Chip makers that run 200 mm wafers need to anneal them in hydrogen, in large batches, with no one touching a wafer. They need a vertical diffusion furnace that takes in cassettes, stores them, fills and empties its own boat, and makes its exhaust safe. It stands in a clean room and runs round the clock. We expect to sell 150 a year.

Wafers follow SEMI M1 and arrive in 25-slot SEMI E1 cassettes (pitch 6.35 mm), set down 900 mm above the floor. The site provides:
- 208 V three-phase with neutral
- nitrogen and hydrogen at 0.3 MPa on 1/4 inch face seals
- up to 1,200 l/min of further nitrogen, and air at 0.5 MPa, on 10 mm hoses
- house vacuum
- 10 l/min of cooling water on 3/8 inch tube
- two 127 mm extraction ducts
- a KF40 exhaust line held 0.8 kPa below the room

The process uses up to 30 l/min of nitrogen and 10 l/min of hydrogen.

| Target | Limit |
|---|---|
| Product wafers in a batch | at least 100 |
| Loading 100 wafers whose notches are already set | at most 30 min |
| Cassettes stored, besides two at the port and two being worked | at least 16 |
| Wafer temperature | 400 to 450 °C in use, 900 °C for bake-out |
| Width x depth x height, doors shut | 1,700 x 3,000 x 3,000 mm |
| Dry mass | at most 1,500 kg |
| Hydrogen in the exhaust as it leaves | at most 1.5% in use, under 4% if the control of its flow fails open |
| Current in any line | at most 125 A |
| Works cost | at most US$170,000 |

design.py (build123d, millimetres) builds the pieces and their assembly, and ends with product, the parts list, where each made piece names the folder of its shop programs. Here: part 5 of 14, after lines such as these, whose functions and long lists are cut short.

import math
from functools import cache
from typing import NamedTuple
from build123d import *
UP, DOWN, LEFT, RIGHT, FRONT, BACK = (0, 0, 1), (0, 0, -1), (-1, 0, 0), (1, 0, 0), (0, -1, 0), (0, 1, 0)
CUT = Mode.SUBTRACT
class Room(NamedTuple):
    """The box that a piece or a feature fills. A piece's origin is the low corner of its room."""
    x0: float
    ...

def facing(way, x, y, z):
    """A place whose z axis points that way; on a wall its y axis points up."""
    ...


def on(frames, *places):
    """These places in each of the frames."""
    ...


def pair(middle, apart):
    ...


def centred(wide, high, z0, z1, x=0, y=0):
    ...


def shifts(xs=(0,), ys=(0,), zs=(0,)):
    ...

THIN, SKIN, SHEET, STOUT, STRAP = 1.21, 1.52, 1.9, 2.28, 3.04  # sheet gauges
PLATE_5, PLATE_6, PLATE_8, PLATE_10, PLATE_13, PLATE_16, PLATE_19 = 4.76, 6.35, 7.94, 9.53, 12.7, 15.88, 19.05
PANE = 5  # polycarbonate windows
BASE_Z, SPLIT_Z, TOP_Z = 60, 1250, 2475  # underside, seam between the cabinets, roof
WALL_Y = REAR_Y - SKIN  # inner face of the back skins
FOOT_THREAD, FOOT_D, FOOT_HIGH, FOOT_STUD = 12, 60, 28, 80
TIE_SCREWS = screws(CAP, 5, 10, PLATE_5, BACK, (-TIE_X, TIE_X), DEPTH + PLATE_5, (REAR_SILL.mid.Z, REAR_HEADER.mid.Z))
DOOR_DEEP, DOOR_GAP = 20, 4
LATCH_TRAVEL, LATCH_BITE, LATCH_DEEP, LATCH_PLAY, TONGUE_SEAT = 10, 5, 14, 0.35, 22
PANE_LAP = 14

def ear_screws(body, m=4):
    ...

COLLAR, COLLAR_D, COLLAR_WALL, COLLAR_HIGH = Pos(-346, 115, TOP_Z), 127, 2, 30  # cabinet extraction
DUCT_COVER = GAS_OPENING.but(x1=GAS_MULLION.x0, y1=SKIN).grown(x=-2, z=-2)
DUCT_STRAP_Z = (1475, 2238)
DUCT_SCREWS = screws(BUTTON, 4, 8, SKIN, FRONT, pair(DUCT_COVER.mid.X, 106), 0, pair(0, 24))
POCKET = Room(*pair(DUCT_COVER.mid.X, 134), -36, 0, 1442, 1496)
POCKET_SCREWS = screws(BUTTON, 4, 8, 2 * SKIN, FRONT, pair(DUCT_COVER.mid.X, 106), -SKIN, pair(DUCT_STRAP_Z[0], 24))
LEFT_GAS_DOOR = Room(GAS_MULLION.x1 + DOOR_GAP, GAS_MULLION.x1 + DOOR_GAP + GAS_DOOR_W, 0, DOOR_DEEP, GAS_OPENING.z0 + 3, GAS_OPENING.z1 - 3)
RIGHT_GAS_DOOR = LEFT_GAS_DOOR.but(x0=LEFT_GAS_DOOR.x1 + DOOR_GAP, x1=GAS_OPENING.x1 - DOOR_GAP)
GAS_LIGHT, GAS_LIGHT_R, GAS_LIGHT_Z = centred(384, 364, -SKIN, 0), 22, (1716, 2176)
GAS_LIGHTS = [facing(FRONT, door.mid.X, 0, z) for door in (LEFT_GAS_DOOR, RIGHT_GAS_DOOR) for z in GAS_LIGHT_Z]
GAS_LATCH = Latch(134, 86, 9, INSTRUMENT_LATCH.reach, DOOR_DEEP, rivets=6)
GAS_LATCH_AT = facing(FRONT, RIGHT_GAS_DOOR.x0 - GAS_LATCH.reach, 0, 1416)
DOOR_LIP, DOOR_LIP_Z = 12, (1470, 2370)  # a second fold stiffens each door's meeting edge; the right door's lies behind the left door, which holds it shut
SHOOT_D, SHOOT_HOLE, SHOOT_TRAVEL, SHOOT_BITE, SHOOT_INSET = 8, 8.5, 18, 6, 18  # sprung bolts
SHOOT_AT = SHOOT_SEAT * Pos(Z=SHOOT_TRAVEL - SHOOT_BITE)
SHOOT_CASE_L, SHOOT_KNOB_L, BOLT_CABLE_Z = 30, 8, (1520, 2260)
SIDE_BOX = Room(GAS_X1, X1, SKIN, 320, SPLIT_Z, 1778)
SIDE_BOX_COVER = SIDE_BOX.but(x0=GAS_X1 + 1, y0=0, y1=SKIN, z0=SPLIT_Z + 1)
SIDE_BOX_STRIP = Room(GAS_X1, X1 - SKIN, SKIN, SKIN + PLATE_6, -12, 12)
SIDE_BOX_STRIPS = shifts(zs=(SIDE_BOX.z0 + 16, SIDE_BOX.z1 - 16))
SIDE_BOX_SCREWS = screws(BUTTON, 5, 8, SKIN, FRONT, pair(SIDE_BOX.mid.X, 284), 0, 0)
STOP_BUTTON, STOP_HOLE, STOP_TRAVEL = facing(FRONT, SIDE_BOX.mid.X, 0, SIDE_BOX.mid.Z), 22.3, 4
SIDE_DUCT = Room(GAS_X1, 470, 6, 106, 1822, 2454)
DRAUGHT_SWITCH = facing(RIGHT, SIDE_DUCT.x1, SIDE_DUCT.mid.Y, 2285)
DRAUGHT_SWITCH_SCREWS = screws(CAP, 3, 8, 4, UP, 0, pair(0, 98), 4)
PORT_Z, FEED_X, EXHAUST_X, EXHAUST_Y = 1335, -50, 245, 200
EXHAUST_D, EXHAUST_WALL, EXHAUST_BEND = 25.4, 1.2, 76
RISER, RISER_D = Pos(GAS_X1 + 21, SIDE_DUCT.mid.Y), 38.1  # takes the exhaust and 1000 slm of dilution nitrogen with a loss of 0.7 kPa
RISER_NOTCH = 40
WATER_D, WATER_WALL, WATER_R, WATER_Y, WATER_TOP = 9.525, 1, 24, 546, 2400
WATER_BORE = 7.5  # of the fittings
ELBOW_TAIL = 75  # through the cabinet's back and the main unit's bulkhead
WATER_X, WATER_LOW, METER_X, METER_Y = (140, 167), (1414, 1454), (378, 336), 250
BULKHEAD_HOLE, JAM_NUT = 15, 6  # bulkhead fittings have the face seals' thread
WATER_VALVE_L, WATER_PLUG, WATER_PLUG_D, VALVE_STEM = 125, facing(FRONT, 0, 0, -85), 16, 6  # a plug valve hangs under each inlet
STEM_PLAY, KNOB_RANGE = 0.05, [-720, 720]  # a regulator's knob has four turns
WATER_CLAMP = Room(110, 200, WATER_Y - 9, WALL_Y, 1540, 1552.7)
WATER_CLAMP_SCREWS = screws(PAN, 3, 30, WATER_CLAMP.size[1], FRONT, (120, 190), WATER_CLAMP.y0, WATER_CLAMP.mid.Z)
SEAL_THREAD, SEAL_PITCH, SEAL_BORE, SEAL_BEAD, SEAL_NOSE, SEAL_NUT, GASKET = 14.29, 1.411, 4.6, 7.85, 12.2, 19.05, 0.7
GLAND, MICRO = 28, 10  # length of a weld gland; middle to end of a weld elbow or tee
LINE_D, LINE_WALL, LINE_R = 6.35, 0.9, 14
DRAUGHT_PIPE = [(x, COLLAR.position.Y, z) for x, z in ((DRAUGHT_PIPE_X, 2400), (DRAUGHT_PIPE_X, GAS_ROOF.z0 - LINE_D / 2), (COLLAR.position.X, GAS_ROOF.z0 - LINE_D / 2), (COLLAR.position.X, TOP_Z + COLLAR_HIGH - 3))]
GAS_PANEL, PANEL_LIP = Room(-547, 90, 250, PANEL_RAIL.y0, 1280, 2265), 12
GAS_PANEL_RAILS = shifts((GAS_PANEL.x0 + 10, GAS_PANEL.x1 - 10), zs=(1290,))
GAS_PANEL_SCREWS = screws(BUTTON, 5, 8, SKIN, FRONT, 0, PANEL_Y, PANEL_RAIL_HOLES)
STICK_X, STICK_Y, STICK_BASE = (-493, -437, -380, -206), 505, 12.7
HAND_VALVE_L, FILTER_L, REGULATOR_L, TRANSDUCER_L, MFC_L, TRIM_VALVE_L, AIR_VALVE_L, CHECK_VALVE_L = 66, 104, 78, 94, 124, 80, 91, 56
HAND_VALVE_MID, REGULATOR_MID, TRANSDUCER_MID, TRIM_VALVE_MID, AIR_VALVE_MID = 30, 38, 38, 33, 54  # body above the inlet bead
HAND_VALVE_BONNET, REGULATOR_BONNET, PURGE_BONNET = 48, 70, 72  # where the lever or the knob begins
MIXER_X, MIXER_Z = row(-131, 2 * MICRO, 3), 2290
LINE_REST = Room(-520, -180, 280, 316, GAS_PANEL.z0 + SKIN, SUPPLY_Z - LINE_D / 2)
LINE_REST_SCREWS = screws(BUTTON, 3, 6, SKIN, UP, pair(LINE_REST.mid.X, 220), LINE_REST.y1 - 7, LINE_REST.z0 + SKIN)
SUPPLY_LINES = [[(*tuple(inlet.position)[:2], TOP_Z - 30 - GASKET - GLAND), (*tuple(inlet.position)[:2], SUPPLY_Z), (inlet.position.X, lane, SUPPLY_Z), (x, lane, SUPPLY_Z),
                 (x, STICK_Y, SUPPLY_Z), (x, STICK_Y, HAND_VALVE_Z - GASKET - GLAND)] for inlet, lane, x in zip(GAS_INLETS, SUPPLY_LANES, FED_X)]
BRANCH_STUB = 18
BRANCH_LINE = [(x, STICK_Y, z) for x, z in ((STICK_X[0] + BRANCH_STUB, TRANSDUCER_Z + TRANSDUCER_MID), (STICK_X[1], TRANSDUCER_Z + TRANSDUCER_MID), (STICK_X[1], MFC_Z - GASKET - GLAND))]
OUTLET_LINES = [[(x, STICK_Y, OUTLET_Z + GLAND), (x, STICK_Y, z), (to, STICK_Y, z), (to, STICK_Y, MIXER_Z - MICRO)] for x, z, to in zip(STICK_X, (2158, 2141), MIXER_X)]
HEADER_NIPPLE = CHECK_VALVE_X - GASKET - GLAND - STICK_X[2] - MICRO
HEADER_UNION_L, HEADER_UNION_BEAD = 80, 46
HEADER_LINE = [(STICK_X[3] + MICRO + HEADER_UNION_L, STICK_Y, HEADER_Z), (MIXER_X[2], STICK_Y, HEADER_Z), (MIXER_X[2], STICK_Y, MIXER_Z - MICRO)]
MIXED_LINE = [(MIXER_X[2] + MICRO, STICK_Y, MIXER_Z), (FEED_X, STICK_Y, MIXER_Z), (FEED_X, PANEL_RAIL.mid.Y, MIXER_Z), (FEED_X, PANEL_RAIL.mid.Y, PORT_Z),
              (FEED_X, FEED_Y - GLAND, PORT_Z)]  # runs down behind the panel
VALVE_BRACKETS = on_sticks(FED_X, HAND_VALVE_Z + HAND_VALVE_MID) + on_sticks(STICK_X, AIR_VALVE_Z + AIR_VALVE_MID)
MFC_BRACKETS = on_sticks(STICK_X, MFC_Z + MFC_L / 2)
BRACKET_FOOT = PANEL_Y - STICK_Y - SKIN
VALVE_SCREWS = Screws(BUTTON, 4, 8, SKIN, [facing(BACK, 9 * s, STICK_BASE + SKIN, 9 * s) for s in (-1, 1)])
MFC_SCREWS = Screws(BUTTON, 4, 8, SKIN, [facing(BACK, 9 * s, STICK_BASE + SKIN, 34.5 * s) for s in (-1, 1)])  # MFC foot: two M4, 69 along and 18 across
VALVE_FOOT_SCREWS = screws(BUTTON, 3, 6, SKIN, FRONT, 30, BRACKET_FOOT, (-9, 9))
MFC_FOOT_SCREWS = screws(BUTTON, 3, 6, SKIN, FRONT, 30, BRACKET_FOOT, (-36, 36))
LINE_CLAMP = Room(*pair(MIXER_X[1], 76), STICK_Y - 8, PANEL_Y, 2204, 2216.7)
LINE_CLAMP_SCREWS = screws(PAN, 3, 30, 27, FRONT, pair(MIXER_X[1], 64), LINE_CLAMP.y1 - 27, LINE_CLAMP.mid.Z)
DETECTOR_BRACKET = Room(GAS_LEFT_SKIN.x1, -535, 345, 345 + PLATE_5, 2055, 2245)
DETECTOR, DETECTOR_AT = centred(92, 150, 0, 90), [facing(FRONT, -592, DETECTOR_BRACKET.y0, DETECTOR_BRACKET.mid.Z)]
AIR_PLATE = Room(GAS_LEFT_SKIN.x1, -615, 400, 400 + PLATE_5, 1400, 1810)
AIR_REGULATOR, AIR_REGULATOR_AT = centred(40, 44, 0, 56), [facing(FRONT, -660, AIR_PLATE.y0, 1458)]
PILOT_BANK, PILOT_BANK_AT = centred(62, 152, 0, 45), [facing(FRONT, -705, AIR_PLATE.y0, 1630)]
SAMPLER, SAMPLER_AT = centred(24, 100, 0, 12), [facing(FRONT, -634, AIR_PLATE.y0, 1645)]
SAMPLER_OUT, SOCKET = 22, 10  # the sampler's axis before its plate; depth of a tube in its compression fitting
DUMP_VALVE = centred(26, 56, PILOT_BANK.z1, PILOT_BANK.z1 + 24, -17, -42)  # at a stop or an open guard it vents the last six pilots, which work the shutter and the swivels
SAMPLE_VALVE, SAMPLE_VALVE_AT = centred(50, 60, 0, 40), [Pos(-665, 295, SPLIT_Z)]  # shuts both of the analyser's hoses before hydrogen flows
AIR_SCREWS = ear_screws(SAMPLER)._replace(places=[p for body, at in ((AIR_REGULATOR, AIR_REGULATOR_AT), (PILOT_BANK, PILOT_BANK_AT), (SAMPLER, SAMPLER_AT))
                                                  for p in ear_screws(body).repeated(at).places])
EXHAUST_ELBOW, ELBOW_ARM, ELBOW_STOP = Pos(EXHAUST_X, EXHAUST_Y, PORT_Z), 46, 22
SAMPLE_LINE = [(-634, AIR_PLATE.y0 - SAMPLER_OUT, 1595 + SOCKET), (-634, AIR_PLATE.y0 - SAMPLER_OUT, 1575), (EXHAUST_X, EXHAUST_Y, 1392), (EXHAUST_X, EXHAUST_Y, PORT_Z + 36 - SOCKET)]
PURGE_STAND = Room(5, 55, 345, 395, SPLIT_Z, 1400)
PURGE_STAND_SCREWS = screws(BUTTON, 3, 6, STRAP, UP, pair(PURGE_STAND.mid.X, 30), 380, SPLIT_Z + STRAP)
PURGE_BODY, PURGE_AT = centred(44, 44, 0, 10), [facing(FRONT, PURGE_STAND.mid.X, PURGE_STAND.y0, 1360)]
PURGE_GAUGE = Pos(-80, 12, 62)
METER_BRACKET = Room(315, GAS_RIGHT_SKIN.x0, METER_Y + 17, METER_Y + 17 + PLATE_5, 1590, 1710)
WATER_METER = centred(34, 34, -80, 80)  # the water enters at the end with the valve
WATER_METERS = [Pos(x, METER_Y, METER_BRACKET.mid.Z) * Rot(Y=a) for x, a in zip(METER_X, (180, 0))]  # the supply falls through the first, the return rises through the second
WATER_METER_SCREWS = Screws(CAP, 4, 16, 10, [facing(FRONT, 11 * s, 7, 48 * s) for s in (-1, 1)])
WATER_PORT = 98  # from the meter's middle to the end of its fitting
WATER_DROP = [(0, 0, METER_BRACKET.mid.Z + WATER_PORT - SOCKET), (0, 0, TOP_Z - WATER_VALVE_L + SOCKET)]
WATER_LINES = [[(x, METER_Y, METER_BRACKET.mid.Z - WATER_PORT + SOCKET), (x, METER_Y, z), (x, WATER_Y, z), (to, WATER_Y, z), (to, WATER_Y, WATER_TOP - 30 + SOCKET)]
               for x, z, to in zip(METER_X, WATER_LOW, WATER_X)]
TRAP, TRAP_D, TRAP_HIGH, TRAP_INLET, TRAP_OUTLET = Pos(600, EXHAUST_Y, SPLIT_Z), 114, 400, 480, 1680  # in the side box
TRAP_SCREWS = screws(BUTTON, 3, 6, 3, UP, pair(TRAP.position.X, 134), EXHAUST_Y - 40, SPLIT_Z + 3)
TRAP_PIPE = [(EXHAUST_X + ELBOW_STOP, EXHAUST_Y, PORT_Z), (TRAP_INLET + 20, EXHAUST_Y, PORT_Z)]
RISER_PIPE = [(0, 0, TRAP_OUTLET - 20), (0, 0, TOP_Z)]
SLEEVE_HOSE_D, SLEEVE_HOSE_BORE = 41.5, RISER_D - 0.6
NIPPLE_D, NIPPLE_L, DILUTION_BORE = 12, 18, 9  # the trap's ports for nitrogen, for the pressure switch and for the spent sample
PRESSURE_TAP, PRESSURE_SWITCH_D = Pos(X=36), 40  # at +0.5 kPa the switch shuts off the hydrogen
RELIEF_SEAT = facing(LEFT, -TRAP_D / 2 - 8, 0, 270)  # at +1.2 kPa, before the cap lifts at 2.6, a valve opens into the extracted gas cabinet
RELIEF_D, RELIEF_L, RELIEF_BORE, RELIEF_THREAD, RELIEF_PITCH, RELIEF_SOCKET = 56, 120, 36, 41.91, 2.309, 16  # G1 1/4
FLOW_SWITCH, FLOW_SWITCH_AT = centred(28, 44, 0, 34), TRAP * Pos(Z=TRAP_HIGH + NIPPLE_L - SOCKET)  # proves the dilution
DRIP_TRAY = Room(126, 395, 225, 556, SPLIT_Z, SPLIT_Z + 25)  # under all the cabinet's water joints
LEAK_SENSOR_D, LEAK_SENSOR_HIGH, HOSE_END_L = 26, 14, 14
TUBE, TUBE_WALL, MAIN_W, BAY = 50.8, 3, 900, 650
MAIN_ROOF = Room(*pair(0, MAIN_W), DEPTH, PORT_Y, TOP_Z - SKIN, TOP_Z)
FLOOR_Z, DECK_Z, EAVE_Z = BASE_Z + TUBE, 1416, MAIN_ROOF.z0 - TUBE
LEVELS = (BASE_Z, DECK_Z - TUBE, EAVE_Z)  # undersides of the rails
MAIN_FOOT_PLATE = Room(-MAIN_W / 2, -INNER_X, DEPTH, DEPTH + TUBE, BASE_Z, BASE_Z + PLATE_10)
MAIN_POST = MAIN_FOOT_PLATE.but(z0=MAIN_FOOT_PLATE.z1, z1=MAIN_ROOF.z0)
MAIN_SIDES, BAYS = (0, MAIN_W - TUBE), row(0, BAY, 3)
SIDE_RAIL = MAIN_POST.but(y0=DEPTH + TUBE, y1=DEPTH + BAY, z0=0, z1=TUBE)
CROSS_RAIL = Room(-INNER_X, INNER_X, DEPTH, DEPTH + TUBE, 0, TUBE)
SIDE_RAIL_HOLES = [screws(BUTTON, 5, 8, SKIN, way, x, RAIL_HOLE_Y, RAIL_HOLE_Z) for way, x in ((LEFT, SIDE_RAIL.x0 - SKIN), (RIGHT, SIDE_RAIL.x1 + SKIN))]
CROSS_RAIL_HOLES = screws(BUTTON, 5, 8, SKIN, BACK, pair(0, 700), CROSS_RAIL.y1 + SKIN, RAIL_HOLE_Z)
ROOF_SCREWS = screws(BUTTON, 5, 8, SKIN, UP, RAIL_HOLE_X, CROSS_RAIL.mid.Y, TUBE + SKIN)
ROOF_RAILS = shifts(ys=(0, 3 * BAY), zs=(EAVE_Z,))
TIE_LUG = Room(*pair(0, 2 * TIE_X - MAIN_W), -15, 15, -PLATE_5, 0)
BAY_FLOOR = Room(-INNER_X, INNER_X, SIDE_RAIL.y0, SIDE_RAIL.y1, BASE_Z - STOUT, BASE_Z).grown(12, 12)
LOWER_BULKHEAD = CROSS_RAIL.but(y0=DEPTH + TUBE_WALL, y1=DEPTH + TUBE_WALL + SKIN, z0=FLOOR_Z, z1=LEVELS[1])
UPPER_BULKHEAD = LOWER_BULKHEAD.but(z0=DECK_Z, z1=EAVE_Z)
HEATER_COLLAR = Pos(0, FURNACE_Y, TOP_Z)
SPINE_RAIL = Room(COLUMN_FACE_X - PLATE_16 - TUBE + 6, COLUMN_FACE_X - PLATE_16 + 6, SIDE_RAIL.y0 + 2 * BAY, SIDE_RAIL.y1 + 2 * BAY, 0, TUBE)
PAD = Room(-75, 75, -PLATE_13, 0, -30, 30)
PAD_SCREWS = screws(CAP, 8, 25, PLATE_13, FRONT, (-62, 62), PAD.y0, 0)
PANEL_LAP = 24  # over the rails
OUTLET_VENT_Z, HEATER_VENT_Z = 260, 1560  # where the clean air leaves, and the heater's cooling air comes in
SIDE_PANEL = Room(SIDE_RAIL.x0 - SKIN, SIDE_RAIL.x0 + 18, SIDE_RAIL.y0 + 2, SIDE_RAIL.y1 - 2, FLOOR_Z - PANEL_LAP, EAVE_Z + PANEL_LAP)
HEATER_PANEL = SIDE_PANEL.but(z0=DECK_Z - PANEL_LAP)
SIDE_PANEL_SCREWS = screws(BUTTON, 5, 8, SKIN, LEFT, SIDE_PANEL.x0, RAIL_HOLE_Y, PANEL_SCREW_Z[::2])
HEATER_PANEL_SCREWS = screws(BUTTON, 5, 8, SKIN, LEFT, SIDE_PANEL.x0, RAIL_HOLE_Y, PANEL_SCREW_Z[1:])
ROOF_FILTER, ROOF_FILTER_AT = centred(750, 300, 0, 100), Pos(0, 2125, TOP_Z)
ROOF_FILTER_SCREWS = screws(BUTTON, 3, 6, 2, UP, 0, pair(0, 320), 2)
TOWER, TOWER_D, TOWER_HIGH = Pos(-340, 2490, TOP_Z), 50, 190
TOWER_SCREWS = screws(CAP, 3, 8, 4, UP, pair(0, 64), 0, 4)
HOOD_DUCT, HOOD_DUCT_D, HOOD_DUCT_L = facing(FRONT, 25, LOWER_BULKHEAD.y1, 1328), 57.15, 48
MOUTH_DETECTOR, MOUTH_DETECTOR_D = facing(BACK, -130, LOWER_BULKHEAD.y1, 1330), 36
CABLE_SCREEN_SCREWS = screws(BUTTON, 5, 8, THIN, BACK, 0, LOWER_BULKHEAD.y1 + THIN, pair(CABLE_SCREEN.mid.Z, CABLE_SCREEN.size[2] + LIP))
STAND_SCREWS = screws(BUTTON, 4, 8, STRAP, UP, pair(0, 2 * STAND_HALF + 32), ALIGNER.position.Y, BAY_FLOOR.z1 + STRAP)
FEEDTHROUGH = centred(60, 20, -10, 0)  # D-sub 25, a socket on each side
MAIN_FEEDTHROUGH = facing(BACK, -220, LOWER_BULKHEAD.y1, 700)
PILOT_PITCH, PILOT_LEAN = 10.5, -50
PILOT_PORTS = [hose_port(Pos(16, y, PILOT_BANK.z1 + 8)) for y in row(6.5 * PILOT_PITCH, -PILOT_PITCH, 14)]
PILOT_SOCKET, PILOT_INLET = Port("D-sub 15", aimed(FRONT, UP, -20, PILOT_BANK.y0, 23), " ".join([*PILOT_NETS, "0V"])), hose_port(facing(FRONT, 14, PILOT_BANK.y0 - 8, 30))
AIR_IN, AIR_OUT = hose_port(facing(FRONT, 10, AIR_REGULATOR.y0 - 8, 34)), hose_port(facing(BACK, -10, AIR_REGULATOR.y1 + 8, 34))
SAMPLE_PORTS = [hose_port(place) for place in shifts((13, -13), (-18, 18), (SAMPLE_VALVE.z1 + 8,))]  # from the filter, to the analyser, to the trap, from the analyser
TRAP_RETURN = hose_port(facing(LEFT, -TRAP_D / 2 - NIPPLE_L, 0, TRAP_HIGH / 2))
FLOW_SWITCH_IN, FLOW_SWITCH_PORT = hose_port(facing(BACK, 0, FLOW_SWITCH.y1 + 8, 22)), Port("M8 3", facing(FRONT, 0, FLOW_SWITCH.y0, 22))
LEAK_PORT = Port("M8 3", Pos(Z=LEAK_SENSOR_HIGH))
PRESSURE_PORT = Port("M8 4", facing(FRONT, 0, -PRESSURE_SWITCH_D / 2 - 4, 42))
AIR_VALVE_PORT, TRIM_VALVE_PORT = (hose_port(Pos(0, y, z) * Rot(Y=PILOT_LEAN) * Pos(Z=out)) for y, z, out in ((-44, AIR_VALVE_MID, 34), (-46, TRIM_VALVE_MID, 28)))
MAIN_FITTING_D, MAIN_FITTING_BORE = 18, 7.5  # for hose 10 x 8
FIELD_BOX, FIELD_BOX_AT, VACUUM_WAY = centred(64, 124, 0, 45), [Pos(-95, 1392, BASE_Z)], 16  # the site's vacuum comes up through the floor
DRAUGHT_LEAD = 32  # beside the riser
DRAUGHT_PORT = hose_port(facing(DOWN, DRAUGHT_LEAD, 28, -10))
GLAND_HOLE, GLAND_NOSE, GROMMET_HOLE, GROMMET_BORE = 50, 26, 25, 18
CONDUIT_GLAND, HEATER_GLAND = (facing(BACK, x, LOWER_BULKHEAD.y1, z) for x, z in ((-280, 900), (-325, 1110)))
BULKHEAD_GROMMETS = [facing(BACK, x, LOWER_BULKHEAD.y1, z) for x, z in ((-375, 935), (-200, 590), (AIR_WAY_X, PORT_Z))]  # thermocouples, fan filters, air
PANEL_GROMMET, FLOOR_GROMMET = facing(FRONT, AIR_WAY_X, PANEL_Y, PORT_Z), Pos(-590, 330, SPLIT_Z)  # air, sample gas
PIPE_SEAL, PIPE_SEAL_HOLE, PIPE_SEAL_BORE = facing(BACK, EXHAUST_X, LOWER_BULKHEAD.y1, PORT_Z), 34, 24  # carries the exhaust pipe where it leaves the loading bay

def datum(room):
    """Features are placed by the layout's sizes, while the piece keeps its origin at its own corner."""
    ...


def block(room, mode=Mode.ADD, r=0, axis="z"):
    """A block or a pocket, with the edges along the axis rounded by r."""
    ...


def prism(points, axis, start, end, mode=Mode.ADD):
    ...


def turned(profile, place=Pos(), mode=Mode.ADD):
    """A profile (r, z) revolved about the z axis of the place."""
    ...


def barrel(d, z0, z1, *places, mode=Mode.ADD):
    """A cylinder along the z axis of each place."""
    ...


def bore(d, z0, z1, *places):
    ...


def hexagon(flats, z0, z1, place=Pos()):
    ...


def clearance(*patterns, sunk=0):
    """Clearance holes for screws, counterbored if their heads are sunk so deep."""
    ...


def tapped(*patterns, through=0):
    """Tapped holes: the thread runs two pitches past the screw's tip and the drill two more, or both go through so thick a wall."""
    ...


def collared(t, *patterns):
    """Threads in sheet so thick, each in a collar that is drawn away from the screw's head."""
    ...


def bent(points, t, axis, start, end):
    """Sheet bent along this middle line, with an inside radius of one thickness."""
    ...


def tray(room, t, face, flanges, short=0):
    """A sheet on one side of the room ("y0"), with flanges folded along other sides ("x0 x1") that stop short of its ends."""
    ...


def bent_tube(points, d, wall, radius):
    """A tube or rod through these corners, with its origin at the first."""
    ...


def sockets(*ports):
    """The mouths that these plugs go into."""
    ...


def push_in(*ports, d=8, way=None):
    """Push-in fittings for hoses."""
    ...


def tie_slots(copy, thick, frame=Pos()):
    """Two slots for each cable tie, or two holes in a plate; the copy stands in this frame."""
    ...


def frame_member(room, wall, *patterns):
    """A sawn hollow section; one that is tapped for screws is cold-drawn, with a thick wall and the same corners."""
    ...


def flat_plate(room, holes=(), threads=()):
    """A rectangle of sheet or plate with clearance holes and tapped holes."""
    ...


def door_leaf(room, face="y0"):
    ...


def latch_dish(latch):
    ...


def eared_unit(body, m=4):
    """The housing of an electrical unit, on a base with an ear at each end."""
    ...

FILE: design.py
def make_extraction_collar():
    with BuildPart() as collar:
        barrel(COLLAR_D, 0, COLLAR_HIGH)
        bore(COLLAR_D - 2 * COLLAR_WALL, 0, COLLAR_HIGH)
    return collar.part


def make_duct_cover():
    return flat_plate(DUCT_COVER, holes=[DUCT_SCREWS.repeated(shifts(zs=DUCT_STRAP_Z))])


def make_pocket():
    line = POCKET.grown(y=-SKIN / 2).but(z0=POCKET.z0 + SKIN / 2)
    with BuildPart() as pocket, datum(POCKET):
        bent([(line.y1, line.z1), (line.y1, line.z0), (line.y0, line.z0), (line.y0, POCKET.z0 + 14)], SKIN, "x", POCKET.x0, POCKET.x1)
        clearance(POCKET_SCREWS)
    return pocket.part


def door_lip(web, back, tip):
    """The second fold along a gas door's meeting edge, with a relief at each end."""
    block(Room(*pair(web, SKIN), back - 3 * SKIN, back, *DOOR_LIP_Z).grown(z=2), CUT)
    bent([(web, DOOR_DEEP / 2), (web, back - SKIN / 2), (tip, back - SKIN / 2)], SKIN, "z", *DOOR_LIP_Z)


def make_left_gas_door():
    with BuildPart() as door, datum(LEFT_GAS_DOOR):
        door_leaf(LEFT_GAS_DOOR)
        door_lip(LEFT_GAS_DOOR.x1 - SKIN / 2, DOOR_DEEP, LEFT_GAS_DOOR.x1 - DOOR_LIP)
        with Locations(*GAS_LIGHTS[:2]):
            block(GAS_LIGHT, CUT, GAS_LIGHT_R)
        with Locations(GAS_LATCH_AT):
            block(latch_dish(GAS_LATCH), CUT)
    return door.part


def make_right_gas_door():
    with BuildPart() as door, datum(RIGHT_GAS_DOOR):
        door_leaf(RIGHT_GAS_DOOR)
        door_lip(RIGHT_GAS_DOOR.x0 + SKIN / 2, DOOR_DEEP + LATCH_PLAY + SKIN, LEFT_GAS_DOOR.x1 - DOOR_LIP)
        with Locations(*GAS_LIGHTS[2:]):
            block(GAS_LIGHT, CUT, GAS_LIGHT_R)
    return door.part


def make_door_window():
    with BuildPart() as pane:
        block(GAS_LIGHT.grown(PANE_LAP, PANE_LAP).but(z0=0, z1=PANE), r=10)
    return pane.part


def make_tag_hook():
    with BuildPart() as hook:
        block(centred(36, 34, 0, 2), r=4)
        prism([(-15, 2), (-15, 10), (8, 10), (8, 7.5), (-12, 7.5), (-12, 2)], "x", -11, 11)
    return hook.part


def make_shoot_bolt_case():
    with BuildPart() as case:
        block(Room(-8, 8, SKIN - SHOOT_AT.position.Y, 7, 0, SHOOT_CASE_L))
        bore(SHOOT_D + 0.2, 0, SHOOT_CASE_L)
    return case.part


def make_shoot_bolt():
    """Its tip is a ramp of 45 degrees, which the keeper pushes back as the door shuts."""
    r, ramp = SHOOT_D / 2, SHOOT_BITE + 1
    with BuildPart() as bolt:
        barrel(SHOOT_D, -SHOOT_TRAVEL, SHOOT_CASE_L)
        barrel(14, SHOOT_CASE_L, SHOOT_CASE_L + SHOOT_KNOB_L)
        prism([(r - ramp, -SHOOT_TRAVEL), (r + 1, -SHOOT_TRAVEL), (r + 1, ramp + 1 - SHOOT_TRAVEL)], "x", -r, r, CUT)
    return bolt.part


def make_side_box_hood():
    with BuildPart() as hood, datum(SIDE_BOX):
        tray(SIDE_BOX, SKIN, "x1", "z1 y1")
        bore(RISER_D + 0.6, SIDE_BOX.z1 - SKIN, SIDE_BOX.z1, RISER)
    return hood.part


def make_side_box_strip():
    return flat_plate(SIDE_BOX_STRIP, threads=[SIDE_BOX_SCREWS])


def make_side_box_cover():
    with BuildPart() as cover, datum(SIDE_BOX_COVER):
        block(SIDE_BOX_COVER)
        bore(STOP_HOLE, -SKIN, 0, STOP_BUTTON)  # IEC 60947-5-1, 22 mm
        clearance(SIDE_BOX_SCREWS.repeated(SIDE_BOX_STRIPS))
    return cover.part


def make_side_duct():
    with BuildPart() as duct, datum(SIDE_DUCT):
        tray(SIDE_DUCT, SKIN, "x1", "y0 y1 z1")
        block(centred(SIDE_DUCT.size[0], RISER_NOTCH, SIDE_DUCT.z1 - 3 * SKIN, SIDE_DUCT.z1, SIDE_DUCT.mid.X, SIDE_DUCT.mid.Y), CUT)  # the two tabs steady the riser
        collared(SKIN, DRAUGHT_SWITCH_SCREWS.repeated([DRAUGHT_SWITCH]))
        bore(12, -SKIN, 0, *on([DRAUGHT_SWITCH], *shifts((DRAUGHT_LEAD,), (DRAUGHT_PORT.place.position.Y, 0))))  # for the switch's hose and cable
    return duct.part


def make_draught_switch():
    with BuildPart() as switch:
        block(centred(84, 84, 0, 26), r=12)
        block(centred(16, 108, 0, 4), r=4)
        barrel(12, 26, 36, *shifts((-26,), (-32, 32)))
        push_in(DRAUGHT_PORT)  # the low side; the high side is open to the room
        clearance(DRAUGHT_SWITCH_SCREWS)
    return switch.part


# Gas system

def seal_face(r):
    """From the bore over the bead, whose top is at z = 0, out to the radius."""
    bead = SEAL_BEAD / 2
    return [(0, -0.4), (bead - 0.6, -0.4), (bead - 0.2, 0), (bead + 0.2, 0), (bead + 0.6, -0.4), (r, -0.4)]


def male_end(place):
    turned([*seal_face(SEAL_NOSE / 2), (SEAL_NOSE / 2, -4.8), (SEAL_THREAD / 2, -4.8), (SEAL_THREAD / 2, -15.7), (0, -15.7)], place)
    hexagon(15.9, -21, -15.7, place)


def nut_end(place):
    hexagon(SEAL_NUT, -7.9, 12.7, place)
    turned([*seal_face(SEAL_THREAD / 2), (SEAL_THREAD / 2, 12.7), (0, 12.7)], place, CUT)
    turned([(2.8, 0), (5.95, 0), (5.95, GASKET), (2.8, GASKET)], place)


def seal_thread(end, place=Pos()):
    return thread(True, SEAL_THREAD, SEAL_PITCH, -4.8, -15.7, place) if end is male_end else thread(False, SEAL_THREAD, SEAL_PITCH, 12.7, 1, place)


def seal_threads(long, inlet=nut_end, outlet=male_end):
    return [seal_thread(inlet, Rot(X=180)), seal_thread(outlet, Pos(Z=long))]


def gas_ends(long, inlet=nut_end, outlet=male_end):
    """The ends and the bore of a part that the gas passes along z, from a bead at z = 0."""
    barrel(8.9, 5, long - 5)
    inlet(Rot(X=180))
    outlet(Pos(Z=long))
    bore(SEAL_BORE, 0, long)


def outward(z):
    """The axis of a knob or an actuator, away from the gas panel."""
    return facing(FRONT, 0, 0, z)


def valve_body(mid):
    block(Room(-14, 14, -14, STICK_BASE, *pair(mid, 28)), r=2, axis="y")


def gas_line(points):
    return bent_tube(points, LINE_D, LINE_WALL, LINE_R)


def make_gas_panel():
    back, foot, lip = GAS_PANEL.y1 - SKIN / 2, GAS_PANEL.z0 + SKIN / 2, GAS_PANEL.y0 + SKIN / 2
    with BuildPart() as panel, datum(GAS_PANEL):
        bent([(back, GAS_PANEL.z1), (back, foot), (lip, foot), (lip, GAS_PANEL.z0 + PANEL_LIP)], SKIN, "x", GAS_PANEL.x0, GAS_PANEL.x1)
        block(PURGE_STAND.grown(3, 3), CUT, 3)
        clearance(GAS_PANEL_SCREWS.repeated(GAS_PANEL_RAILS))
        collared(SKIN, VALVE_FOOT_SCREWS.repeated(VALVE_BRACKETS), MFC_FOOT_SCREWS.repeated(MFC_BRACKETS), LINE_CLAMP_SCREWS, LINE_REST_SCREWS)
        bore(GROMMET_HOLE, -SKIN, 0, PANEL_GROMMET)
        tie_slots("Gas panel-1", SKIN)
    return panel.part


def make_line_rest():
    foot, top, web = LINE_REST.z0 + SKIN / 2, LINE_REST.z1 - SKIN / 2, LINE_REST.mid.Y
    with BuildPart() as rest, datum(LINE_REST):
        bent([(LINE_REST.y1, foot), (web, foot), (web, top), (LINE_REST.y0, top)], SKIN, "x", LINE_REST.x0, LINE_REST.x1)
        clearance(LINE_REST_SCREWS)
    return rest.part


def stick_bracket(long, *patterns):
    seat, foot = STICK_BASE + SKIN / 2, BRACKET_FOOT + SKIN / 2
    with BuildPart() as bracket:
        bent([(-15, seat), (19, seat), (19, foot), (37, foot)], SKIN, "z", *pair(0, long))
        clearance(*patterns)
    return bracket.part


def make_valve_bracket():
    return stick_bracket(32, VALVE_SCREWS, VALVE_FOOT_SCREWS)


def make_flow_controller_bracket():
    return stick_bracket(86, MFC_SCREWS, MFC_FOOT_SCREWS)


def captive_stem(top, play=0):
    """The profile of a stem that a collar keeps in its bonnet; with play, of its room there."""
    r, collar, foot = VALVE_STEM / 2 + play, VALVE_STEM / 2 + 2 + play, top - 16
    return [(0, foot - play), (collar, foot - play), (collar, foot + 4 + play), (r, foot + 4 + play), (r, top), (0, top)]


def make_hand_valve():
    with BuildPart() as valve:
        valve_body(HAND_VALVE_MID)
        hexagon(24, 14, 28, outward(HAND_VALVE_MID))
        barrel(16, 28, HAND_VALVE_BONNET, outward(HAND_VALVE_MID))
        turned(captive_stem(HAND_VALVE_BONNET, STEM_PLAY), outward(HAND_VALVE_MID), CUT)
        gas_ends(HAND_VALVE_L)
        tapped(VALVE_SCREWS.repeated([Pos(Z=HAND_VALVE_MID)]))
    return valve.part


def make_hand_valve_lever():
    with BuildPart() as lever:
        block(centred(46, 22, HAND_VALVE_BONNET, 66), r=5)
        turned(captive_stem(HAND_VALVE_BONNET))
    return lever.part


def make_gas_filter():
    with BuildPart() as can:
        turned([(0, 14), (8, 14), (10, 16), (10, 76), (8, 78), (0, 78)])
        gas_ends(FILTER_L)
    return can.part


def make_gas_regulator():
    with BuildPart() as regulator:
        turned([(0, -16), (18, -16), (18, 18), (22, 18), (22, 36), (15, 44), (15, REGULATOR_BONNET), (0, REGULATOR_BONNET)], outward(REGULATOR_MID))
        turned(captive_stem(REGULATOR_BONNET, STEM_PLAY), outward(REGULATOR_MID), CUT)
        gas_ends(REGULATOR_L)
    return regulator.part


def lobed_knob(d, z0, z1):
    barrel(d, z0, z1)
    with PolarLocations(d / 2 + 5, 8):
        bore(15, z0, z1)


def make_regulator_knob():
    with BuildPart() as knob:
        lobed_knob(56, REGULATOR_BONNET, 95)
        turned(captive_stem(REGULATOR_BONNET))
        bore(42, 94, 95)
    return knob.part


def transducer(branch):
    with BuildPart() as sensor:
        block(centred(22, 22, *pair(TRANSDUCER_MID, 26)), r=2)
        turned([(0, 11), (13, 11), (13, 48), (6, 52), (6, 62), (0, 62)], outward(TRANSDUCER_MID))
        gas_ends(TRANSDUCER_L, outlet=nut_end)
        if branch:
            barrel(LINE_D, 11, BRANCH_STUB, facing(RIGHT, 0, 0, TRANSDUCER_MID))
            bore(SEAL_BORE - 0.2, 0, BRANCH_STUB, facing(RIGHT, 0, 0, TRANSDUCER_MID))
    return sensor.part


def make_pressure_transducer():
    return transducer(False)


def make_branch_transducer():
    return transducer(True)


def make_flow_controller():
    with BuildPart() as base:
        block(Room(-14, 14, -14, STICK_BASE, *pair(MFC_L / 2, 82)))
        gas_ends(MFC_L, male_end)
        with Locations(outward(MFC_L / 2)):
            block(centred(28, 76, 14, 110), r=2)
            block(centred(13, 31, 110, 116), r=3)  # D-sub 9
        tapped(MFC_SCREWS.repeated([Pos(Z=MFC_L / 2)]))
    return base.part


def make_trim_valve():
    with BuildPart() as valve:
        valve_body(TRIM_VALVE_MID)
        turned([(0, 14), (12, 14), (12, 26), (17, 26), (17, 58), (13, 62), (13, 98), (15, 98), (15, 109), (14, 110), (0, 110)], outward(TRIM_VALVE_MID))
        push_in(TRIM_VALVE_PORT)
        gas_ends(TRIM_VALVE_L)
    return valve.part


def make_air_valve():
    with BuildPart() as valve:
        valve_body(AIR_VALVE_MID)
        turned([(0, 14), (12, 14), (12, 24), (20, 24), (20, 53.5), (18.5, 55), (7, 55), (7, 53), (0, 53)], outward(AIR_VALVE_MID))
        barrel(9, -18, -12, AIR_VALVE_PORT.place)
        push_in(AIR_VALVE_PORT)
        gas_ends(AIR_VALVE_L)
        tapped(VALVE_SCREWS.repeated([Pos(Z=AIR_VALVE_MID)]))
    return valve.part


def make_check_valve():
    with BuildPart() as valve:
        barrel(19, 14, 33)
        gas_ends(CHECK_VALVE_L)
    return valve.part


def make_male_gland():
    with BuildPart() as gland:
        male_end(Pos())
        barrel(LINE_D, -GLAND, -10)
        bore(SEAL_BORE, -GLAND, 0)
    return gland.part


def make_nut_gland():
    with BuildPart() as gland:
        nut_end(Pos())
        barrel(LINE_D, -GLAND, -5)
        bore(SEAL_BORE, -GLAND, 0)
    return gland.part


def make_header_union():
    with BuildPart() as union:
        barrel(LINE_D, 0, HEADER_UNION_L)
        with Locations((0, 0, HEADER_UNION_BEAD)):
            hexagon(SEAL_NUT, -7.9, 12.7)
            barrel(SEAL_THREAD, 0, 17)
            hexagon(15.9, 16.4, 21.7)
        bore(SEAL_BORE, 0, HEADER_UNION_L)
    return union.part


def weld_fitting(*ways):
    with BuildPart() as fitting:
        Box(9.5, 9.5, 9.5)
        barrel(LINE_D, 0, MICRO, *(facing(way, 0, 0, 0) for way in ways))
        Box(5, 5, 5, mode=CUT)
        bore(SEAL_BORE, 2, MICRO, *(facing(way, 0, 0, 0) for way in ways))
    return fitting.part


def make_weld_elbow():
    return weld_fitting(DOWN, RIGHT)


def make_weld_tee():
    return weld_fitting(DOWN, LEFT, RIGHT)


def make_bulkhead_nut():
    with BuildPart() as nut:
        hexagon(SEAL_NUT, 0, JAM_NUT)
        bore(SEAL_THREAD, 0, JAM_NUT)
    return nut.part


def make_gas_bulkhead():
    with BuildPart() as union:
        hexagon(SEAL_NUT, 21, 30 - SKIN)
        turned([*seal_face(SEAL_NOSE / 2), (SEAL_NOSE / 2, -4.8), (SEAL_THREAD / 2, -4.8), (SEAL_THREAD / 2, -30 - SKIN), (0, -30 - SKIN)], Pos(Z=60))
        male_end(Rot(X=180))
        bore(SEAL_BORE, 0, 60)
    return union.part


def make_nitrogen_supply_line():
    return gas_line(SUPPLY_LINES[0])


def make_purge_supply_line():
    return gas_line(SUPPLY_LINES[1])


def make_hydrogen_supply_line():
    return gas_line(SUPPLY_LINES[2])


def make_branch_line():
    return gas_line(BRANCH_LINE)


def make_first_outlet_line():
    return gas_line(OUTLET_LINES[0])


def make_second_outlet_line():
    return gas_line(OUTLET_LINES[1])


def make_header_nipple():
    return gas_line([(0, 0, 0), (0, 0, HEADER_NIPPLE)])


def make_header_line():
    return gas_line(HEADER_LINE)


def make_mixed_gas_line():
    return gas_line(MIXED_LINE)


def comb_clamp(room, xs, y, d, pattern):
    """A block with a round-ended slot for each upright tube, open toward the wall."""
    with BuildPart() as clamp, datum(room):
        block(room)
        for x in xs:
            bore(d + 0.2, room.z0, room.z1, Pos(x, y))
            block(Room(*pair(x, d + 0.2), y, room.y1, room.z0, room.z1), CUT)
        clearance(pattern, sunk=round(room.size[1] - pattern.grip, 2))
    return clamp.part


def make_line_clamp():
    return comb_clamp(LINE_CLAMP, MIXER_X, STICK_Y, LINE_D, LINE_CLAMP_SCREWS)


def make_detector_bracket():
    return flat_plate(DETECTOR_BRACKET, threads=[ear_screws(DETECTOR).repeated(DETECTOR_AT)])


def make_hydrogen_detector():
    gland = facing(FRONT, 0, DETECTOR.y0, 55)
    with BuildPart() as detector:
        eared_unit(DETECTOR)
        barrel(28, 0, 62, gland)
        hexagon(36, 22, 50, gland)
        barrel(20, 0, 20, facing(RIGHT, DETECTOR.x1, 20, 30))
        turned([(0, -50), (16, -50), (21, -42), (21, 30), (12, 40), (0, 40)], facing(BACK, DETECTOR.x1 + 26, 20, 30))  # sensor cell
    return detector.part


def make_air_plate():
    with BuildPart() as plate, datum(AIR_PLATE):
        block(AIR_PLATE)
        tapped(AIR_SCREWS, through=PLATE_5)
        tie_slots("Air plate-1", PLATE_5)
    return plate.part


def make_air_regulator():
    with BuildPart() as regulator:
        eared_unit(AIR_REGULATOR)
        push_in(AIR_IN, d=MAIN_FITTING_D, way=MAIN_FITTING_BORE)
        push_in(AIR_OUT, d=12)
        turned([(0, 0), (18, 0), (18, 14), (14, 16), (14, 30), (15.5, 30), (14.5, 56), (0, 56)], facing(RIGHT, AIR_REGULATOR.x1, 0, 34))
    return regulator.part


def make_pilot_valve_bank():
    with BuildPart() as bank:
        eared_unit(PILOT_BANK)
        with GridLocations(0, PILOT_PITCH, 1, len(PILOT_PORTS) - 1):
            block(centred(62, 0.8, 18, 45), CUT)
        push_in(*PILOT_PORTS)
        push_in(PILOT_INLET, d=12)
        block(DUMP_VALVE, r=2)
        sockets(PILOT_SOCKET)
    return bank.part


def make_sample_valve():
    with BuildPart() as valve:
        eared_unit(SAMPLE_VALVE, 3)
        push_in(*SAMPLE_PORTS, d=12)
    return valve.part


def make_draught_pipe():
    return gas_line(DRAUGHT_PIPE)


def make_sample_filter():
    axis = facing(BACK, 0, 0, SAMPLER_OUT)
    with BuildPart() as unit:
        eared_unit(SAMPLER)
        turned([(0, -50), (7, -50), (7, -10), (14, -10), (14, 22), (7, 22), (7, 50), (0, 50)], axis)
        hexagon(16, -50, -38, axis)
        barrel(20, SAMPLER_OUT, SAMPLER_OUT + 26, Pos(0, 37))
        bore(LINE_D, -50, SOCKET - 50, axis)
        bore(4, -50, 50, axis)
    return unit.part


def make_sample_line():
    return gas_line(SAMPLE_LINE)


def make_purge_stand():
    with BuildPart() as stand, datum(PURGE_STAND):
        tray(PURGE_STAND, STRAP, "y0", "z0")
        tapped(ear_screws(PURGE_BODY, 3).repeated(PURGE_AT), through=STRAP)
        clearance(PURGE_STAND_SCREWS)
    return stand.part


def make_purge_regulator():
    with BuildPart() as regulator:
        eared_unit(PURGE_BODY, 3)
        turned([(0, 10), (21, 10), (21, 52), (16, 60), (16, PURGE_BONNET), (0, PURGE_BONNET)])
        turned(captive_stem(PURGE_BONNET, STEM_PLAY), mode=CUT)
        barrel(13, 0, 80, facing(LEFT, 0, 12, 34))
        turned([(0, -36), (9, -36), (9, 0), (35, 0), (35, 24), (38, 24), (38, 33), (33, 33), (33, 29), (0, 29)], PURGE_GAUGE)
        barrel(MAIN_FITTING_D, 0, 36, facing(RIGHT, 0, 0, 34), facing(LEFT, 0, -10, 20))  # hose ports
    return regulator.part


def make_purge_knob():
    with BuildPart() as knob:
        lobed_knob(46, PURGE_BONNET, 100)
        turned(captive_stem(PURGE_BONNET))
        bore(30, 99, 100)
    return knob.part


def make_purge_dial():
    with BuildPart() as dial:
        barrel(66, 29, 30)
        with PolarLocations(27, 9, -45, 270, endpoint=True):
            block(centred(6, 0.8, 29.7, 30), CUT)
        prism([(-6, -12), (-2, -14), (10, 24)], "z", 30, 31)  # pointer
    return dial.part


def tube_socket(place, d, flats):
    """The nut and bore of a compression fitting, with its mouth at the place."""
    hexagon(flats, -12, 0, place)
    bore(d, -SOCKET, 0, place)


def make_meter_bracket():
    return flat_plate(METER_BRACKET, threads=[WATER_METER_SCREWS.repeated(WATER_METERS)])


def make_water_meter():
    with BuildPart() as meter:
        block(WATER_METER, r=2)
        block(Room(-6, 6, -17, -13, -40, 60), CUT)  # sight glass
        barrel(18, 17, 38, facing(FRONT, 0, 0, -66))
        barrel(14, -WATER_PORT, WATER_PORT)
        for end in (Pos(), Rot(X=180)):
            tube_socket(end * Pos(Z=WATER_PORT), WATER_D, 17.5)
        bore(WATER_BORE, -WATER_PORT, WATER_PORT)
        clearance(WATER_METER_SCREWS, sunk=WATER_METER.size[1])
    return meter.part


def make_water_valve():
    with BuildPart() as valve:
        barrel(14, -WATER_VALVE_L, -SKIN)
        barrel(SEAL_THREAD, -SKIN, 30)
        hexagon(SEAL_NUT, -16, -SKIN)
        with Locations(WATER_PLUG):
            block(centred(26, 44, -13, 13), r=4)
        barrel(14, 13, 22, WATER_PLUG)
        bore(WATER_D, 30 - SOCKET, 30)  # the site's tube brings its nut and ferrules
        tube_socket(facing(DOWN, 0, 0, -WATER_VALVE_L), WATER_D, 17.5)
        bore(WATER_BORE, -WATER_VALVE_L, 30)
        turned(plug_and_stem(STEM_PLAY, 22), WATER_PLUG, CUT)
    return valve.part


def plug_and_stem(play, top):
    r = WATER_PLUG_D / 2 + play
    return [(0, -r), (r, -r, r - 4), (r, r, r - 4), (VALVE_STEM / 2 + play, r), (VALVE_STEM / 2 + play, top), (0, top)]


def make_water_valve_handle():
    with BuildPart() as handle:
        turned(plug_and_stem(0, 23))
        barrel(16, 22.5, 32)
        block(centred(8, 38, 25, 38), r=3)
        bore(WATER_BORE, -WATER_PLUG_D, WATER_PLUG_D, Rot(X=90))
    return handle.part

def make_water_elbow():
    tail = facing(BACK, 0, 0, 0)
    with BuildPart() as elbow:
        block(Room(-11, 11, -10, WALL_Y - WATER_Y, -18, 11))
        barrel(SEAL_THREAD, 0, 28, tail)
        barrel(WATER_D, 0, ELBOW_TAIL, tail)
        tube_socket(facing(DOWN, 0, 0, -30), WATER_D, 17.5)
        bore(WATER_BORE, -30, 4)
        bore(7, 0, ELBOW_TAIL, tail)
    return elbow.part


def make_water_drop_pipe():
    return bent_tube(WATER_DROP, WATER_D, WATER_WALL, WATER_R)


def make_water_supply_pipe():
    return bent_tube(WATER_LINES[0], WATER_D, WATER_WALL, WATER_R)


def make_water_return_pipe():
    return bent_tube(WATER_LINES[1], WATER_D, WATER_WALL, WATER_R)


def make_water_clamp():
    return comb_clamp(WATER_CLAMP, WATER_X, WATER_Y, WATER_D, WATER_CLAMP_SCREWS)


def make_exhaust_elbow():
    arms = [facing(way, 0, 0, 0) for way in (BACK, RIGHT)]
    with BuildPart() as elbow:
        Box(34, 34, 34)
        barrel(32, 17, 28, *arms)
        barrel(11, 17, 26)
        for arm in arms:
            hexagon(38, 26, ELBOW_ARM, arm)
        tube_socket(Pos(Z=36), LINE_D, 14)
        Box(24, 24, 24, mode=CUT)
        bore(23, 11, ELBOW_ARM, *arms)
        bore(EXHAUST_D, ELBOW_STOP, ELBOW_ARM, *arms)
        bore(4, 0, 36)
    return elbow.part


def make_trap_pipe():
    return bent_tube(TRAP_PIPE, EXHAUST_D, EXHAUST_WALL, 0)


def make_dilution_flow_switch():
    with BuildPart() as switch:
        block(FLOW_SWITCH.but(z0=12), r=3)
        tube_socket(Rot(X=180), NIPPLE_D, 22)
        push_in(FLOW_SWITCH_IN, d=MAIN_FITTING_D, way=MAIN_FITTING_BORE)
        sockets(FLOW_SWITCH_PORT)
        bore(DILUTION_BORE, 0, 28)
        bore(MAIN_FITTING_BORE, -FLOW_SWITCH.y1 - 8, 0, FLOW_SWITCH_IN.place)
    return switch.part


def make_drip_tray():
    with BuildPart() as pan, datum(DRIP_TRAY):
        tray(DRIP_TRAY, SKIN, "z0", "x0 x1 y0 y1")  # its corners are welded shut
    return pan.part


def make_leak_sensor():
    with BuildPart() as sensor:
        turned([(0, 0), (LEAK_SENSOR_D / 2, 0), (LEAK_SENSOR_D / 2, LEAK_SENSOR_HIGH, 3), (0, LEAK_SENSOR_HIGH)])
        block(centred(LEAK_SENSOR_D, 8, 0, 1), CUT)  # where the water creeps in
        sockets(LEAK_PORT)
    return sensor.part


def make_hose_end():
    """A compression nut that grips the tube, which ends at the origin, and the sleeve that is swaged onto the hose."""
    with BuildPart() as end:
        barrel(17, 0, HOSE_END_L)
        tube_socket(facing(DOWN, 0, 0, -SOCKET), WATER_D, 17.5)
        bore(WATER_BORE, 0, HOSE_END_L)
    return end.part


def make_exhaust_trap():
    to = RISER.position - TRAP.position
    reach, top = math.hypot(to.X, to.Y), TRAP_OUTLET - SPLIT_Z
    inlet = facing(LEFT, TRAP_INLET - TRAP.position.X, 0, PORT_Z - SPLIT_Z)
    arm = facing((to.X / reach, to.Y / reach, 0), 0, 0, TRAP_HIGH - 30)
    with BuildPart() as trap:
        block(centred(150, 120, 0, 3), r=8)
        turned([(0, 3), (TRAP_D / 2, 3), (TRAP_D / 2, TRAP_HIGH, 8), (0, TRAP_HIGH)])
        barrel(30, -90, 0, inlet)
        hexagon(36, -20, 0, inlet)
        barrel(RISER_D + 1, 0, reach, arm)
        barrel(RISER_D + 3, TRAP_HIGH - 54, top, Pos(to.X, to.Y))
        barrel(NIPPLE_D, TRAP_HIGH, TRAP_HIGH + NIPPLE_L, Pos(), PRESSURE_TAP)
        barrel(RELIEF_THREAD, -15, RELIEF_SOCKET, RELIEF_SEAT)
        barrel(NIPPLE_D, -NIPPLE_L - 1, 0, TRAP_RETURN.place)
        bore(TRAP_D - 4, 5, TRAP_HIGH - 6)
        bore(DILUTION_BORE, TRAP_HIGH - 6, TRAP_HIGH + NIPPLE_L, Pos(), PRESSURE_TAP)
        bore(RELIEF_BORE, -16, RELIEF_SOCKET, RELIEF_SEAT)
        bore(4, -NIPPLE_L - 6, 0, TRAP_RETURN.place)
        bore(23, -90, 0, inlet)
        bore(EXHAUST_D, -20, 0, inlet)
        bore(RISER_D - 3, 0, reach, arm)
        bore(RISER_D - 2 * EXHAUST_WALL, TRAP_HIGH - 50, top, Pos(to.X, to.Y))
        bore(RISER_D, top - 20, top, Pos(to.X, to.Y))
        clearance(TRAP_SCREWS.repeated([TRAP.inverse()]))
    return trap.part


def make_exhaust_pressure_switch():
    with BuildPart() as switch:
        tube_socket(Rot(X=180), NIPPLE_D, 22)
        turned([(0, 12), (8, 12), (8, 18), (PRESSURE_SWITCH_D / 2, 20), (PRESSURE_SWITCH_D / 2, 56, 3), (0, 56)])
        barrel(15, -8, 0, PRESSURE_PORT.place)
        sockets(PRESSURE_PORT)
        bore(DILUTION_BORE, 0, 22)
    return switch.part


def make_relief_valve():
    """Drawn shut."""
    with BuildPart() as valve:
        barrel(RELIEF_D, 0, RELIEF_L)
        with Locations(*shifts(ys=pair(0, RELIEF_D))):  # spanner flats
            block(centred(RELIEF_D, 6, 20, 45), CUT)
        bore(RELIEF_THREAD, 0, RELIEF_SOCKET + 2)
        bore(RELIEF_BORE, 0, 50)
        bore(RELIEF_D - 6, 54, RELIEF_L)
    return valve.part


def make_exhaust_riser():
    return bent_tube(RISER_PIPE, RISER_D, EXHAUST_WALL, 0)


def make_riser_sleeve():
    with BuildPart() as sleeve:
        barrel(SLEEVE_HOSE_D, 0, 60)
        bore(SLEEVE_HOSE_BORE, 0, 60)
    return sleeve.part


def make_exhaust_flange():
    r = RISER_D / 2
    with BuildPart() as flange:  # ISO 2861, DN 40
        turned([(r - EXHAUST_WALL, 0), (r, 0), (r, 14.74), (27.5, 17), (27.5, 20), (20.6, 20), (20.6, 17.5), (r - EXHAUST_WALL, 17.5)])
    return flange.part


# Frame and skins of the main unit

def make_main_post():
    return frame_member(MAIN_POST, TUBE_WALL)


def make_main_foot_plate():
    with BuildPart() as plate, datum(MAIN_FOOT_PLATE):
        block(MAIN_FOOT_PLATE, r=TUBE_WALL)
        bore(FOOT_THREAD, -PLATE_10, PLATE_10, Pos(MAIN_FOOT_PLATE.mid))
    return plate.part


def make_side_rail():
    return frame_member(SIDE_RAIL, TUBE_WALL, *SIDE_RAIL_HOLES)


def make_cross_rail():
    return frame_member(CROSS_RAIL, TUBE_WALL, CROSS_RAIL_HOLES, ROOF_SCREWS)


def make_spine_rail():
    return frame_member(SPINE_RAIL, TUBE_WALL)


def make_column_pad():
    return flat_plate(PAD, holes=[PAD_SCREWS])


def make_tie_lug():
    return flat_plate(TIE_LUG, holes=[TIE_SCREWS._replace(places=[Pos()])])


def make_bay_floor():
    """The three floors are cut alike."""
    terminal = on([Pos(Y=-BAY)], *FIELD_BOX_AT)
    with BuildPart() as floor, datum(BAY_FLOOR):
        block(BAY_FLOOR)
        collared(STOUT, STAND_SCREWS.repeated([Pos(Y=-BAY)]), ear_screws(FIELD_BOX).repeated(terminal))
        bore(VACUUM_WAY, -STOUT, 0, *terminal)
        for k, y in enumerate(BAYS, 1):
            tie_slots(f"Bay floor-{k}", STOUT, Pos(Y=y))
    return floor.part


def make_lower_bulkhead():
    with BuildPart() as sheet, datum(LOWER_BULKHEAD):
        block(LOWER_BULKHEAD)
        with Locations(MAIN_FEEDTHROUGH):
            block(FEEDTHROUGH, CUT)
        bore(GLAND_HOLE, -SKIN, 0, CONDUIT_GLAND, HEATER_GLAND)
        bore(GROMMET_HOLE, -SKIN, 0, *BULKHEAD_GROMMETS, MOUTH_DETECTOR)
        tie_slots("Lower bulkhead-1", SKIN)
        bore(28, 0, SKIN, facing(BACK, FEED_X, LOWER_BULKHEAD.y0, PORT_Z))
        bore(PIPE_SEAL_HOLE, -SKIN, 0, PIPE_SEAL)
        bore(HOOD_DUCT_D + 0.1, 0, SKIN, HOOD_DUCT)
        collared(SKIN, CABLE_SCREEN_SCREWS)
    return sheet.part


def make_upper_bulkhead():
    with BuildPart() as sheet, datum(UPPER_BULKHEAD):
        block(UPPER_BULKHEAD)
        bore(22, 0, SKIN, *(facing(BACK, x, UPPER_BULKHEAD.y0, WATER_TOP) for x in WATER_X))
        tie_slots("Upper bulkhead-1", SKIN)
    return sheet.part


def make_main_roof():
    with BuildPart() as roof, datum(MAIN_ROOF):
        block(MAIN_ROOF)
        clearance(ROOF_SCREWS.repeated(ROOF_RAILS))
        bore(COLLAR_D - 2 * COLLAR_WALL, -SKIN, 0, HEATER_COLLAR)
        bore(16, -SKIN, 0, TOWER)
        with Locations(ROOF_FILTER_AT):
            block(ROOF_FILTER.grown(-15, -15).but(z0=-SKIN), CUT, 10)
        collared(SKIN, ROOF_FILTER_SCREWS.repeated([ROOF_FILTER_AT]), TOWER_SCREWS.repeated([TOWER]))
    return roof.part


def vent_slots(room, z):
    with Locations(facing(LEFT, room.x0, room.mid.Y, z)), GridLocations(140, 16, 3, 8):
        block(centred(120, 6, -SKIN, 0), CUT)


def vented_panel(room, pattern, vents):
    """A side panel whose flanges stop short of the rails, with a field of slots at this height."""
    tray(room, SKIN, "x0", "y0 y1", short=PANEL_LAP + 2)
    block(room.but(x0=room.x0 + SKIN, z0=LEVELS[1] - 2, z1=DECK_Z + 2), CUT)
    for y in (room.y0, room.y1):
        block(Room(room.x0, room.x1, *pair(y, 6 * SKIN), LEVELS[1] - 2, DECK_Z + 2), CUT)
    clearance(pattern)
    vent_slots(room, vents)


def make_side_panel():
    with BuildPart() as panel, datum(SIDE_PANEL):
        vented_panel(SIDE_PANEL, SIDE_PANEL_SCREWS, OUTLET_VENT_Z)
    return panel.part


def make_heater_panel():
    with BuildPart() as panel, datum(HEATER_PANEL):
        vented_panel(HEATER_PANEL, HEATER_PANEL_SCREWS, HEATER_VENT_Z)
    return panel.part
